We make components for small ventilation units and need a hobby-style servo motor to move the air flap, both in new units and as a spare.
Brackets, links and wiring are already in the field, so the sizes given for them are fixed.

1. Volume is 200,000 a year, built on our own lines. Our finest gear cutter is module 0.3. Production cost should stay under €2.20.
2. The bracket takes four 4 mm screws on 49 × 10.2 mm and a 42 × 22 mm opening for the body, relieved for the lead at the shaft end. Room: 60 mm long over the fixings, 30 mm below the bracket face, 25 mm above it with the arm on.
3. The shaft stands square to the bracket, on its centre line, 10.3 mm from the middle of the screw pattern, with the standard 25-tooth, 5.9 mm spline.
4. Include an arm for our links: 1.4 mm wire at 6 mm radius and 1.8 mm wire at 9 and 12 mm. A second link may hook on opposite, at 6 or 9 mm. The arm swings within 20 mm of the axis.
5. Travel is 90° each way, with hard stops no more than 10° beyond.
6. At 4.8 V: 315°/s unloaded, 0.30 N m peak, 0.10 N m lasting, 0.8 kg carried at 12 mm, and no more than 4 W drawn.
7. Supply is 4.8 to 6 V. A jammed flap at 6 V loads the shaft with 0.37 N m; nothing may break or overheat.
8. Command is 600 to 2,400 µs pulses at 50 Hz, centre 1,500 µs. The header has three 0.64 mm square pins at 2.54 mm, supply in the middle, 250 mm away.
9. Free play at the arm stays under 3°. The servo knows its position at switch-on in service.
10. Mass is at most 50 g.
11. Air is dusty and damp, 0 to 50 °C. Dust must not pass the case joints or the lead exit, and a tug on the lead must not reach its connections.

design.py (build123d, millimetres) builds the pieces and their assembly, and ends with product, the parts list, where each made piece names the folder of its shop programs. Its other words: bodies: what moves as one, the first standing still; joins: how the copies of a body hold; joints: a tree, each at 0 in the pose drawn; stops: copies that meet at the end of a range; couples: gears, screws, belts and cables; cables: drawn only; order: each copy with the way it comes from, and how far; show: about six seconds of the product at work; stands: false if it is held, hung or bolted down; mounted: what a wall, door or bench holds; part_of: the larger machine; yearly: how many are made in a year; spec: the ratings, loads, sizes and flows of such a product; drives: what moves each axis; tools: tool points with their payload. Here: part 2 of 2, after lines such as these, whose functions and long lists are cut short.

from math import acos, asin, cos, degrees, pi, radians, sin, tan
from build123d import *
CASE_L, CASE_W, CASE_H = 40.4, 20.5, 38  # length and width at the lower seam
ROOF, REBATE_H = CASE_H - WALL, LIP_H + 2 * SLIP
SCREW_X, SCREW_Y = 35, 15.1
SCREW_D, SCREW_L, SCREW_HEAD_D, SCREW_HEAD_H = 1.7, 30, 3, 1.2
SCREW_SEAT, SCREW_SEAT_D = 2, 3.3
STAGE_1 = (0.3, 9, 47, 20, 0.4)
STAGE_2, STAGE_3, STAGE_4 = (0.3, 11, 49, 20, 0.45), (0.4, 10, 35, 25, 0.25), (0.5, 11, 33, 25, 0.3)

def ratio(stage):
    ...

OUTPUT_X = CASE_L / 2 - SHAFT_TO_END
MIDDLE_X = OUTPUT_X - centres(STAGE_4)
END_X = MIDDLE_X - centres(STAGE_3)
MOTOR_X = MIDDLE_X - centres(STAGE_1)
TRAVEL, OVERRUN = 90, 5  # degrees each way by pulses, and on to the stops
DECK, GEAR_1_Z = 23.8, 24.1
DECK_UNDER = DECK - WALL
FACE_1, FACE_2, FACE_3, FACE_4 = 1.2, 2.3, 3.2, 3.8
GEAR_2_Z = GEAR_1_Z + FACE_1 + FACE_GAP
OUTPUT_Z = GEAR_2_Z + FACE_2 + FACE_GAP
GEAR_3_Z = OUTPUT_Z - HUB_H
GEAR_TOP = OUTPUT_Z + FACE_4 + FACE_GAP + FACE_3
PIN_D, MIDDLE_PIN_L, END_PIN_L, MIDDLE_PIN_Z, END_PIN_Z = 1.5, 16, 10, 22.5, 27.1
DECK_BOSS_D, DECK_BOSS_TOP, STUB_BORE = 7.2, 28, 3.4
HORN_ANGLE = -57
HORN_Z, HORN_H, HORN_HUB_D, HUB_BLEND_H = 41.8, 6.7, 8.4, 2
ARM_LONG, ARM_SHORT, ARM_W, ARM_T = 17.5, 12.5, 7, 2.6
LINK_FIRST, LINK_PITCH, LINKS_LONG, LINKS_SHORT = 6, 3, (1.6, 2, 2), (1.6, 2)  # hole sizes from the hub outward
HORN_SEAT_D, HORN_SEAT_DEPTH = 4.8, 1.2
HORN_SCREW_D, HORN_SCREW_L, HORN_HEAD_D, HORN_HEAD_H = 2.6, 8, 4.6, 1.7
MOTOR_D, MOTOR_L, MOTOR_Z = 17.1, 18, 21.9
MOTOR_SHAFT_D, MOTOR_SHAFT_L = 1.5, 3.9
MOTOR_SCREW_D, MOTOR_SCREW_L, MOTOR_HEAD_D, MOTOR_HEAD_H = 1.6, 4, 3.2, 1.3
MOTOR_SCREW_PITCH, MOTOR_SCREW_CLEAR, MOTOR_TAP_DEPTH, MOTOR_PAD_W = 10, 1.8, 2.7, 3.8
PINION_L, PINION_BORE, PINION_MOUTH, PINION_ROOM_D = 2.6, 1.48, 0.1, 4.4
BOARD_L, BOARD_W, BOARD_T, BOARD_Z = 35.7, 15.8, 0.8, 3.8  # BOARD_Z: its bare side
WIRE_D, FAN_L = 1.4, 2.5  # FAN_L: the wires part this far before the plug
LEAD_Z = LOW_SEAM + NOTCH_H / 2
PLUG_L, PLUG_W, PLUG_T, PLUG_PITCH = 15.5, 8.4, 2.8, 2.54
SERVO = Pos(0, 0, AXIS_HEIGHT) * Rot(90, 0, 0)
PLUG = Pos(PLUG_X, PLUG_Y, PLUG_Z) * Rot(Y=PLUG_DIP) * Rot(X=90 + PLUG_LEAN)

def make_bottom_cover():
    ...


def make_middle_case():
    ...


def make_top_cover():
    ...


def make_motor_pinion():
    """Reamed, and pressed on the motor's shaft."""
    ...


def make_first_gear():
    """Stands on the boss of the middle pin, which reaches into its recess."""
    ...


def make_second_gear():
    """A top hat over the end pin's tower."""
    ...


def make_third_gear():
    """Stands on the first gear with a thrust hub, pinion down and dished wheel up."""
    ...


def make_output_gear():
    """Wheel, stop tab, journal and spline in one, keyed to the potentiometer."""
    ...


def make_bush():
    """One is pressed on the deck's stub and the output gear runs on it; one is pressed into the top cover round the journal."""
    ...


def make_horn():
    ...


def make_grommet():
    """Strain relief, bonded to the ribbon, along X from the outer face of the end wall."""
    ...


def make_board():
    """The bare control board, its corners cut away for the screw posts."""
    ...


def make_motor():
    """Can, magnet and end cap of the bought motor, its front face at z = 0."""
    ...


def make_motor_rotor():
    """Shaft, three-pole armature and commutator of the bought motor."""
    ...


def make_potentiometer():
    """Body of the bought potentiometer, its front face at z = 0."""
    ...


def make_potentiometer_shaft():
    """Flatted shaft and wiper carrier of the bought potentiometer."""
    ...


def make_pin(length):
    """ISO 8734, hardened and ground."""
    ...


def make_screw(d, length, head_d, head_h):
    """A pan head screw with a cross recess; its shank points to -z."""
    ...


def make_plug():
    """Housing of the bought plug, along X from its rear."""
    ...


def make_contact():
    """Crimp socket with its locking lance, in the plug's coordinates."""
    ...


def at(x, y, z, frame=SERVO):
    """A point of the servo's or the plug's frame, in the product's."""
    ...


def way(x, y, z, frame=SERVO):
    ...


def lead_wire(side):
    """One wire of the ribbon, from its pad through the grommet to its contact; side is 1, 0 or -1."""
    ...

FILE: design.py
def cut_thread(d, pitch, length):
    """The thread of a screw that forms its own in plastic."""
    return [{"male": True, "d": d, "pitch": -pitch, "from": [0, 0, 0], "to": [0, 0, -length]}]


if __name__ == "__main__":
    case_screw = make_screw(SCREW_D, SCREW_L, SCREW_HEAD_D, SCREW_HEAD_H)
    motor_screw = make_screw(MOTOR_SCREW_D, MOTOR_SCREW_L, MOTOR_HEAD_D, MOTOR_HEAD_H)
    bush, contact = make_bush(), make_contact()
    assembly = Compound(children=[
        SERVO * make_middle_case(),  # Middle case-1
        SERVO * make_top_cover(),  # Top cover-1
        SERVO * make_bottom_cover(),  # Bottom cover-1
        *[SERVO * Pos(Z=SCREW_SEAT) * place * Rot(X=180) * case_screw for place in GridLocations(SCREW_X, SCREW_Y, 2, 2)],  # Case screw
        SERVO * Pos(MOTOR_X, 0, MOTOR_Z) * make_motor(),  # Motor-1
        SERVO * Pos(MOTOR_X, 0, MOTOR_Z) * make_motor_rotor(),  # Motor rotor-1
        *[SERVO * Pos(MOTOR_X, 0, DECK) * place * motor_screw for place in GridLocations(0, MOTOR_SCREW_PITCH, 1, 2)],  # Motor screw
        SERVO * Pos(MOTOR_X, 0, MOTOR_Z + MOTOR_SHAFT_L - PINION_L) * make_motor_pinion(),  # Motor pinion-1
        SERVO * Pos(MIDDLE_X, 0, MIDDLE_PIN_Z) * make_pin(MIDDLE_PIN_L),  # Middle pin-1
        SERVO * Pos(END_X, 0, END_PIN_Z) * make_pin(END_PIN_L),  # End pin-1
        SERVO * Pos(MIDDLE_X, 0, GEAR_1_Z) * make_first_gear(),  # First gear-1
        SERVO * Pos(END_X, 0, GEAR_2_Z) * make_second_gear(),  # Second gear-1
        SERVO * Pos(MIDDLE_X, 0, GEAR_3_Z) * Rot(Z=180) * make_third_gear(),  # Third gear-1
        SERVO * Pos(OUTPUT_X, 0, OUTPUT_Z) * make_output_gear(),  # Output gear-1
        SERVO * Pos(OUTPUT_X, 0, DECK_BOSS_TOP) * bush,  # Bush-1
        SERVO * Pos(OUTPUT_X, 0, ROOF) * bush,  # Bush-2
        SERVO * Pos(OUTPUT_X, 0, DECK_UNDER) * make_potentiometer(),  # Potentiometer-1
        SERVO * Pos(OUTPUT_X, 0, DECK_UNDER) * make_potentiometer_shaft(),  # Potentiometer shaft-1
        SERVO * Pos(OUTPUT_X, 0, HORN_Z) * Rot(Z=HORN_ANGLE) * make_horn(),  # Horn-1
        SERVO * Pos(OUTPUT_X, 0, HORN_Z + HORN_H - HORN_SEAT_DEPTH) * make_screw(HORN_SCREW_D, HORN_SCREW_L, HORN_HEAD_D, HORN_HEAD_H),  # Horn screw-1
        SERVO * Pos(Z=BOARD_Z) * Rot(X=180) * make_board(),  # Control board-1
        SERVO * Pos(CASE_L / 2, 0, LEAD_Z) * make_grommet(),  # Grommet-1
        PLUG * make_plug(),  # Plug-1
        *[PLUG * place * contact for place in GridLocations(0, PLUG_PITCH, 1, 3)],  # Contact
    ])

SHAFTWARD, BASEWARD = way(0, 0, 1), way(0, 0, -1)
BLACK, NATURAL = "#1c1c1c plastic", "#f1efe4 plastic"
MOTOR = "brushed DC motor, 020 frame, 4.8 V, 13000 rpm, stall 2.2 mN m at 0.78 A, with locating hole"
POT = "servo potentiometer 12 mm, 5 kOhm, 220 degrees, flatted shaft, long solder legs"
PLUG_SET = "keyed servo plug, 3-way 2.54 mm, with crimp socket contacts, 3 A"
STALL, LASTING = 0.3, 0.1  # N m at 4.8 V: 2.2 mN m x 244 x 0.87 a stage less 3% in lead and bridge, and a third of that
OUTER_LINK = LINK_FIRST + (len(LINKS_LONG) - 1) * LINK_PITCH
LINK_POINT = at(OUTPUT_X + OUTER_LINK * cos(radians(HORN_ANGLE)), OUTER_LINK * sin(radians(HORN_ANGLE)), HORN_Z + HORN_H - ARM_T / 2)

product = {
    "name": "Standard-size position servo (flap motor)",
    "yearly": 200000,
    "pieces": {
        "Top cover": {"folder": "top_cover", "material": "ABS", "finish": BLACK},
        "Middle case": {"folder": "middle_case", "material": "ABS", "finish": BLACK},
        "Bottom cover": {"folder": "bottom_cover", "material": "ABS", "finish": BLACK},
        "Motor pinion": {"folder": "motor_pinion", "material": "brass C360", "finish": "brass"},
        "First gear": {"folder": "first_gear", "material": "acetal (POM)", "finish": NATURAL},
        "Second gear": {"folder": "second_gear", "material": "PBT-GF30", "finish": NATURAL},
        "Third gear": {"folder": "third_gear", "material": "PA6-GF30", "finish": NATURAL},
        "Output gear": {"folder": "output_gear", "material": "PA6-GF30", "finish": BLACK},
        "Bush": {"folder": "bush", "material": "acetal (POM)", "finish": NATURAL},
        "Horn": {"folder": "horn", "material": "PA6-GF30", "finish": "#d9d8c6 plastic"},
        "Grommet": {"folder": "grommet", "material": "rubber NBR", "finish": "black rubber"},
        "Control board": {"folder": "control_board", "material": "FR4", "finish": "green plastic"},
        "Motor": {"bought": MOTOR, "finish": "zinc steel", "material": "steel", "grams": 11.5,
                  "threads": [{"male": False, "d": MOTOR_SCREW_D, "pitch": 0.35, "from": [0, y, 0], "to": [0, y, -MOTOR_TAP_DEPTH]} for y in (-MOTOR_SCREW_PITCH / 2, MOTOR_SCREW_PITCH / 2)]},
        "Motor rotor": {"bought": MOTOR, "finish": "copper", "material": "steel", "grams": 4.5},
        "Potentiometer": {"bought": POT, "finish": "#2f6b46 plastic", "material": "PBT-GF30", "grams": 1.2},
        "Potentiometer shaft": {"bought": POT, "finish": "brass", "material": "brass", "grams": 0.8},
        "Middle pin": {"bought": "hardened ground pin ISO 8734 1.5 x 16", "finish": "steel", "material": "bearing steel 100Cr6", "grams": 0.22},
        "End pin": {"bought": "hardened ground pin ISO 8734 1.5 x 10", "finish": "steel", "material": "bearing steel 100Cr6", "grams": 0.14},
        "Case screw": {"bought": "thread-forming pan head screw 1.7 x 30 for plastics", "finish": "zinc steel", "material": "steel", "grams": 0.5, "threads": cut_thread(SCREW_D, 0.6, SCREW_L)},
        "Horn screw": {"bought": "thread-forming pan head screw 2.6 x 8 for plastics", "finish": "blackened steel", "material": "steel", "grams": 0.45, "threads": cut_thread(HORN_SCREW_D, 0.9, HORN_SCREW_L)},
        "Motor screw": {"bought": "ISO7045 M1.6x4"},  # bought with a nylon locking patch
        "Plug": {"bought": PLUG_SET, "finish": "#18181a plastic", "material": "PA6", "grams": 0.3},
        "Contact": {"bought": PLUG_SET, "finish": "brass", "material": "phosphor bronze", "grams": 0.08},
    },
    "bodies": {
        "frame": ["Middle case-1"],
        "output": ["Output gear-1", "Horn-1", "Horn screw-1", "Potentiometer shaft-1"],
        "third gear": ["Third gear-1"],
        "second gear": ["Second gear-1"],
        "first gear": ["First gear-1"],
        "rotor": ["Motor rotor-1", "Motor pinion-1"],
    },
    "joins": [
        ["Motor pinion-1", "Motor rotor-1", "press"],
        ["Middle pin-1", "Middle case-1", "press"],
        ["End pin-1", "Middle case-1", "press"],
        ["Bush-1", "Middle case-1", "press"],
        ["Bush-2", "Top cover-1", "press"],
        ["Potentiometer-1", "Middle case-1", "snap"],
        ["Potentiometer shaft-1", "Output gear-1", "press"],
        ["Control board-1", "Motor-1", "solder"],
        ["Control board-1", "Potentiometer-1", "solder"],
    ],
    "joints": [
        {"name": "output", "type": "hinge", "on": "frame", "moves": "output", "at": at(OUTPUT_X, 0, ROOF), "axis": SHAFTWARD, "range": [-TRAVEL - OVERRUN, TRAVEL + OVERRUN]},  # from stop to stop
        {"name": "third gear", "type": "hinge", "on": "frame", "moves": "third gear", "at": at(MIDDLE_X, 0, GEAR_TOP - FACE_3), "axis": SHAFTWARD},
        {"name": "second gear", "type": "hinge", "on": "frame", "moves": "second gear", "at": at(END_X, 0, GEAR_TOP - FACE_3), "axis": SHAFTWARD},
        {"name": "first gear", "type": "hinge", "on": "frame", "moves": "first gear", "at": at(MIDDLE_X, 0, GEAR_1_Z + FACE_1), "axis": SHAFTWARD},
        {"name": "rotor", "type": "hinge", "on": "frame", "moves": "rotor", "at": at(MOTOR_X, 0, MOTOR_Z), "axis": SHAFTWARD},
    ],
    "stops": [{"joint": "output", "at": end * (TRAVEL + OVERRUN), "between": ["Output gear-1", "Top cover-1"]} for end in (-1, 1)],
    "couples": [
        {"follows": "third gear", "drive": "output", "ratio": -ratio(STAGE_4), "between": ["Third gear-1", "Output gear-1"]},
        {"follows": "second gear", "drive": "third gear", "ratio": -ratio(STAGE_3), "between": ["Second gear-1", "Third gear-1"]},
        {"follows": "first gear", "drive": "second gear", "ratio": -ratio(STAGE_2), "between": ["First gear-1", "Second gear-1"]},
        {"follows": "rotor", "drive": "first gear", "ratio": -ratio(STAGE_1), "between": ["Motor pinion-1", "First gear-1"]},
    ],
    "drives": [{"joint": "output", "by": ["Motor-1", "Motor rotor-1"], "rated": LASTING, "peak": STALL, "speed": 315, "brake": False}],
    "tools": [{"on": "Horn-1", "at": LINK_POINT, "payload_kg": 0.8}],
    # Supply: 4.8 to 6 V from the host, which must have the fuse; 0.2 A running, 1 A stalled; red and brown wire (26 AWG, 2 A) to J1.
    # Logic: 3.3 V, 3 mA, from regulator U2; it feeds controller U1 and the potentiometer.
    # Command: pulses of 0.6 to 2.4 ms at 50 Hz on the orange wire to J1 and U1's interrupt input.
    # Motor: H-bridge Q1 to Q4 (4 A) with level shifters Q5 and Q6, switched by U1; the motor's two tags are soldered into M1.
    # Potentiometer: its three legs are soldered into RV1; its wiper goes to U1's converter.
    # There is no brake, fan or stop button. U1 is programmed on the panel, before the board goes in: it opens the bridge without pulses,
    # pauses before it reverses, keeps short of the stops, falls back to the lasting torque when blocked, and finds its centre at the final test.
    "cables": [{"d": WIRE_D, "finish": finish, "through": lead_wire(side)} for side, finish in ((1, "#6b3626 plastic"), (0, "#b5301a plastic"), (-1, "#c98a36 plastic"))],
    "order": [
        {"group": "motor", "steps": [{"put": ["Motor-1", "Motor rotor-1"]}, {"put": ["Motor pinion-1"], "from": SHAFTWARD, "travel": 6}]},
        {"group": "cover", "steps": [{"put": ["Top cover-1"]}, {"put": ["Bush-2"], "from": BASEWARD, "travel": 15}]},
        {"put": ["Middle case-1"]},
        # The pins, and later the lower bush, are pressed in with an anvil under the deck
        {"put": ["Middle pin-1", "End pin-1"], "from": SHAFTWARD, "travel": 15},
        {"put": ["@motor"], "from": BASEWARD, "travel": 28},
        {"put": ["Motor screw-1", "Motor screw-2"], "from": SHAFTWARD, "travel": 15},
        # Teeth, pins and bushes get silicone grease as they go in
        {"put": ["First gear-1"], "from": SHAFTWARD, "travel": 16},
        {"put": ["Second gear-1"], "from": SHAFTWARD, "travel": 15},
        {"put": ["Bush-1"], "from": SHAFTWARD, "travel": 10},
        {"put": ["Potentiometer-1", "Potentiometer shaft-1"], "from": BASEWARD, "travel": 35},
        # The mandrel that put the potentiometer in backs it while the output gear is pushed on
        {"put": ["Output gear-1"], "from": SHAFTWARD, "travel": 15},
        {"put": ["Third gear-1"], "from": SHAFTWARD, "travel": 20},
        {"put": ["@cover"], "from": SHAFTWARD, "travel": 24},
        # The programmed board comes with its lead soldered on, grommet and plug fitted; it drops over pegs, legs and tags, and five joints are soldered from the open side
        {"put": ["Control board-1", "Grommet-1", "Plug-1", "Contact-1", "Contact-2", "Contact-3"], "from": BASEWARD, "travel": 14},
        {"put": ["Bottom cover-1"], "from": BASEWARD, "travel": 12},
        {"put": [f"Case screw-{k}" for k in range(1, 5)], "from": BASEWARD, "travel": 36},
        # At its first power-up the closed servo feels for both stops and stores its centre; the horn goes on there
        {"put": ["Horn-1"], "from": SHAFTWARD, "travel": 8},
        {"put": ["Horn screw-1"], "from": SHAFTWARD, "travel": 12},
    ],
    "show": [
        {"move": {"output": TRAVEL}, "seconds": 1.2},
        {"move": {"output": -TRAVEL}, "seconds": 2},
        {"move": {"output": TRAVEL / 2}, "seconds": 1.6},
        {"move": {"output": 0}, "seconds": 1.2},
    ],
    "stands": False,
    "mounted": ["Top cover-1"],  # by its tabs, with four screws of the host
    "part_of": "ventilation unit",
    "spec": {
        "grams": 41,
        "volts": 4.8,
        "watts": 4,
        "loads": [{"joint": "output", "newton_metres": 0.37}],  # stalled at 6 V
    },
}
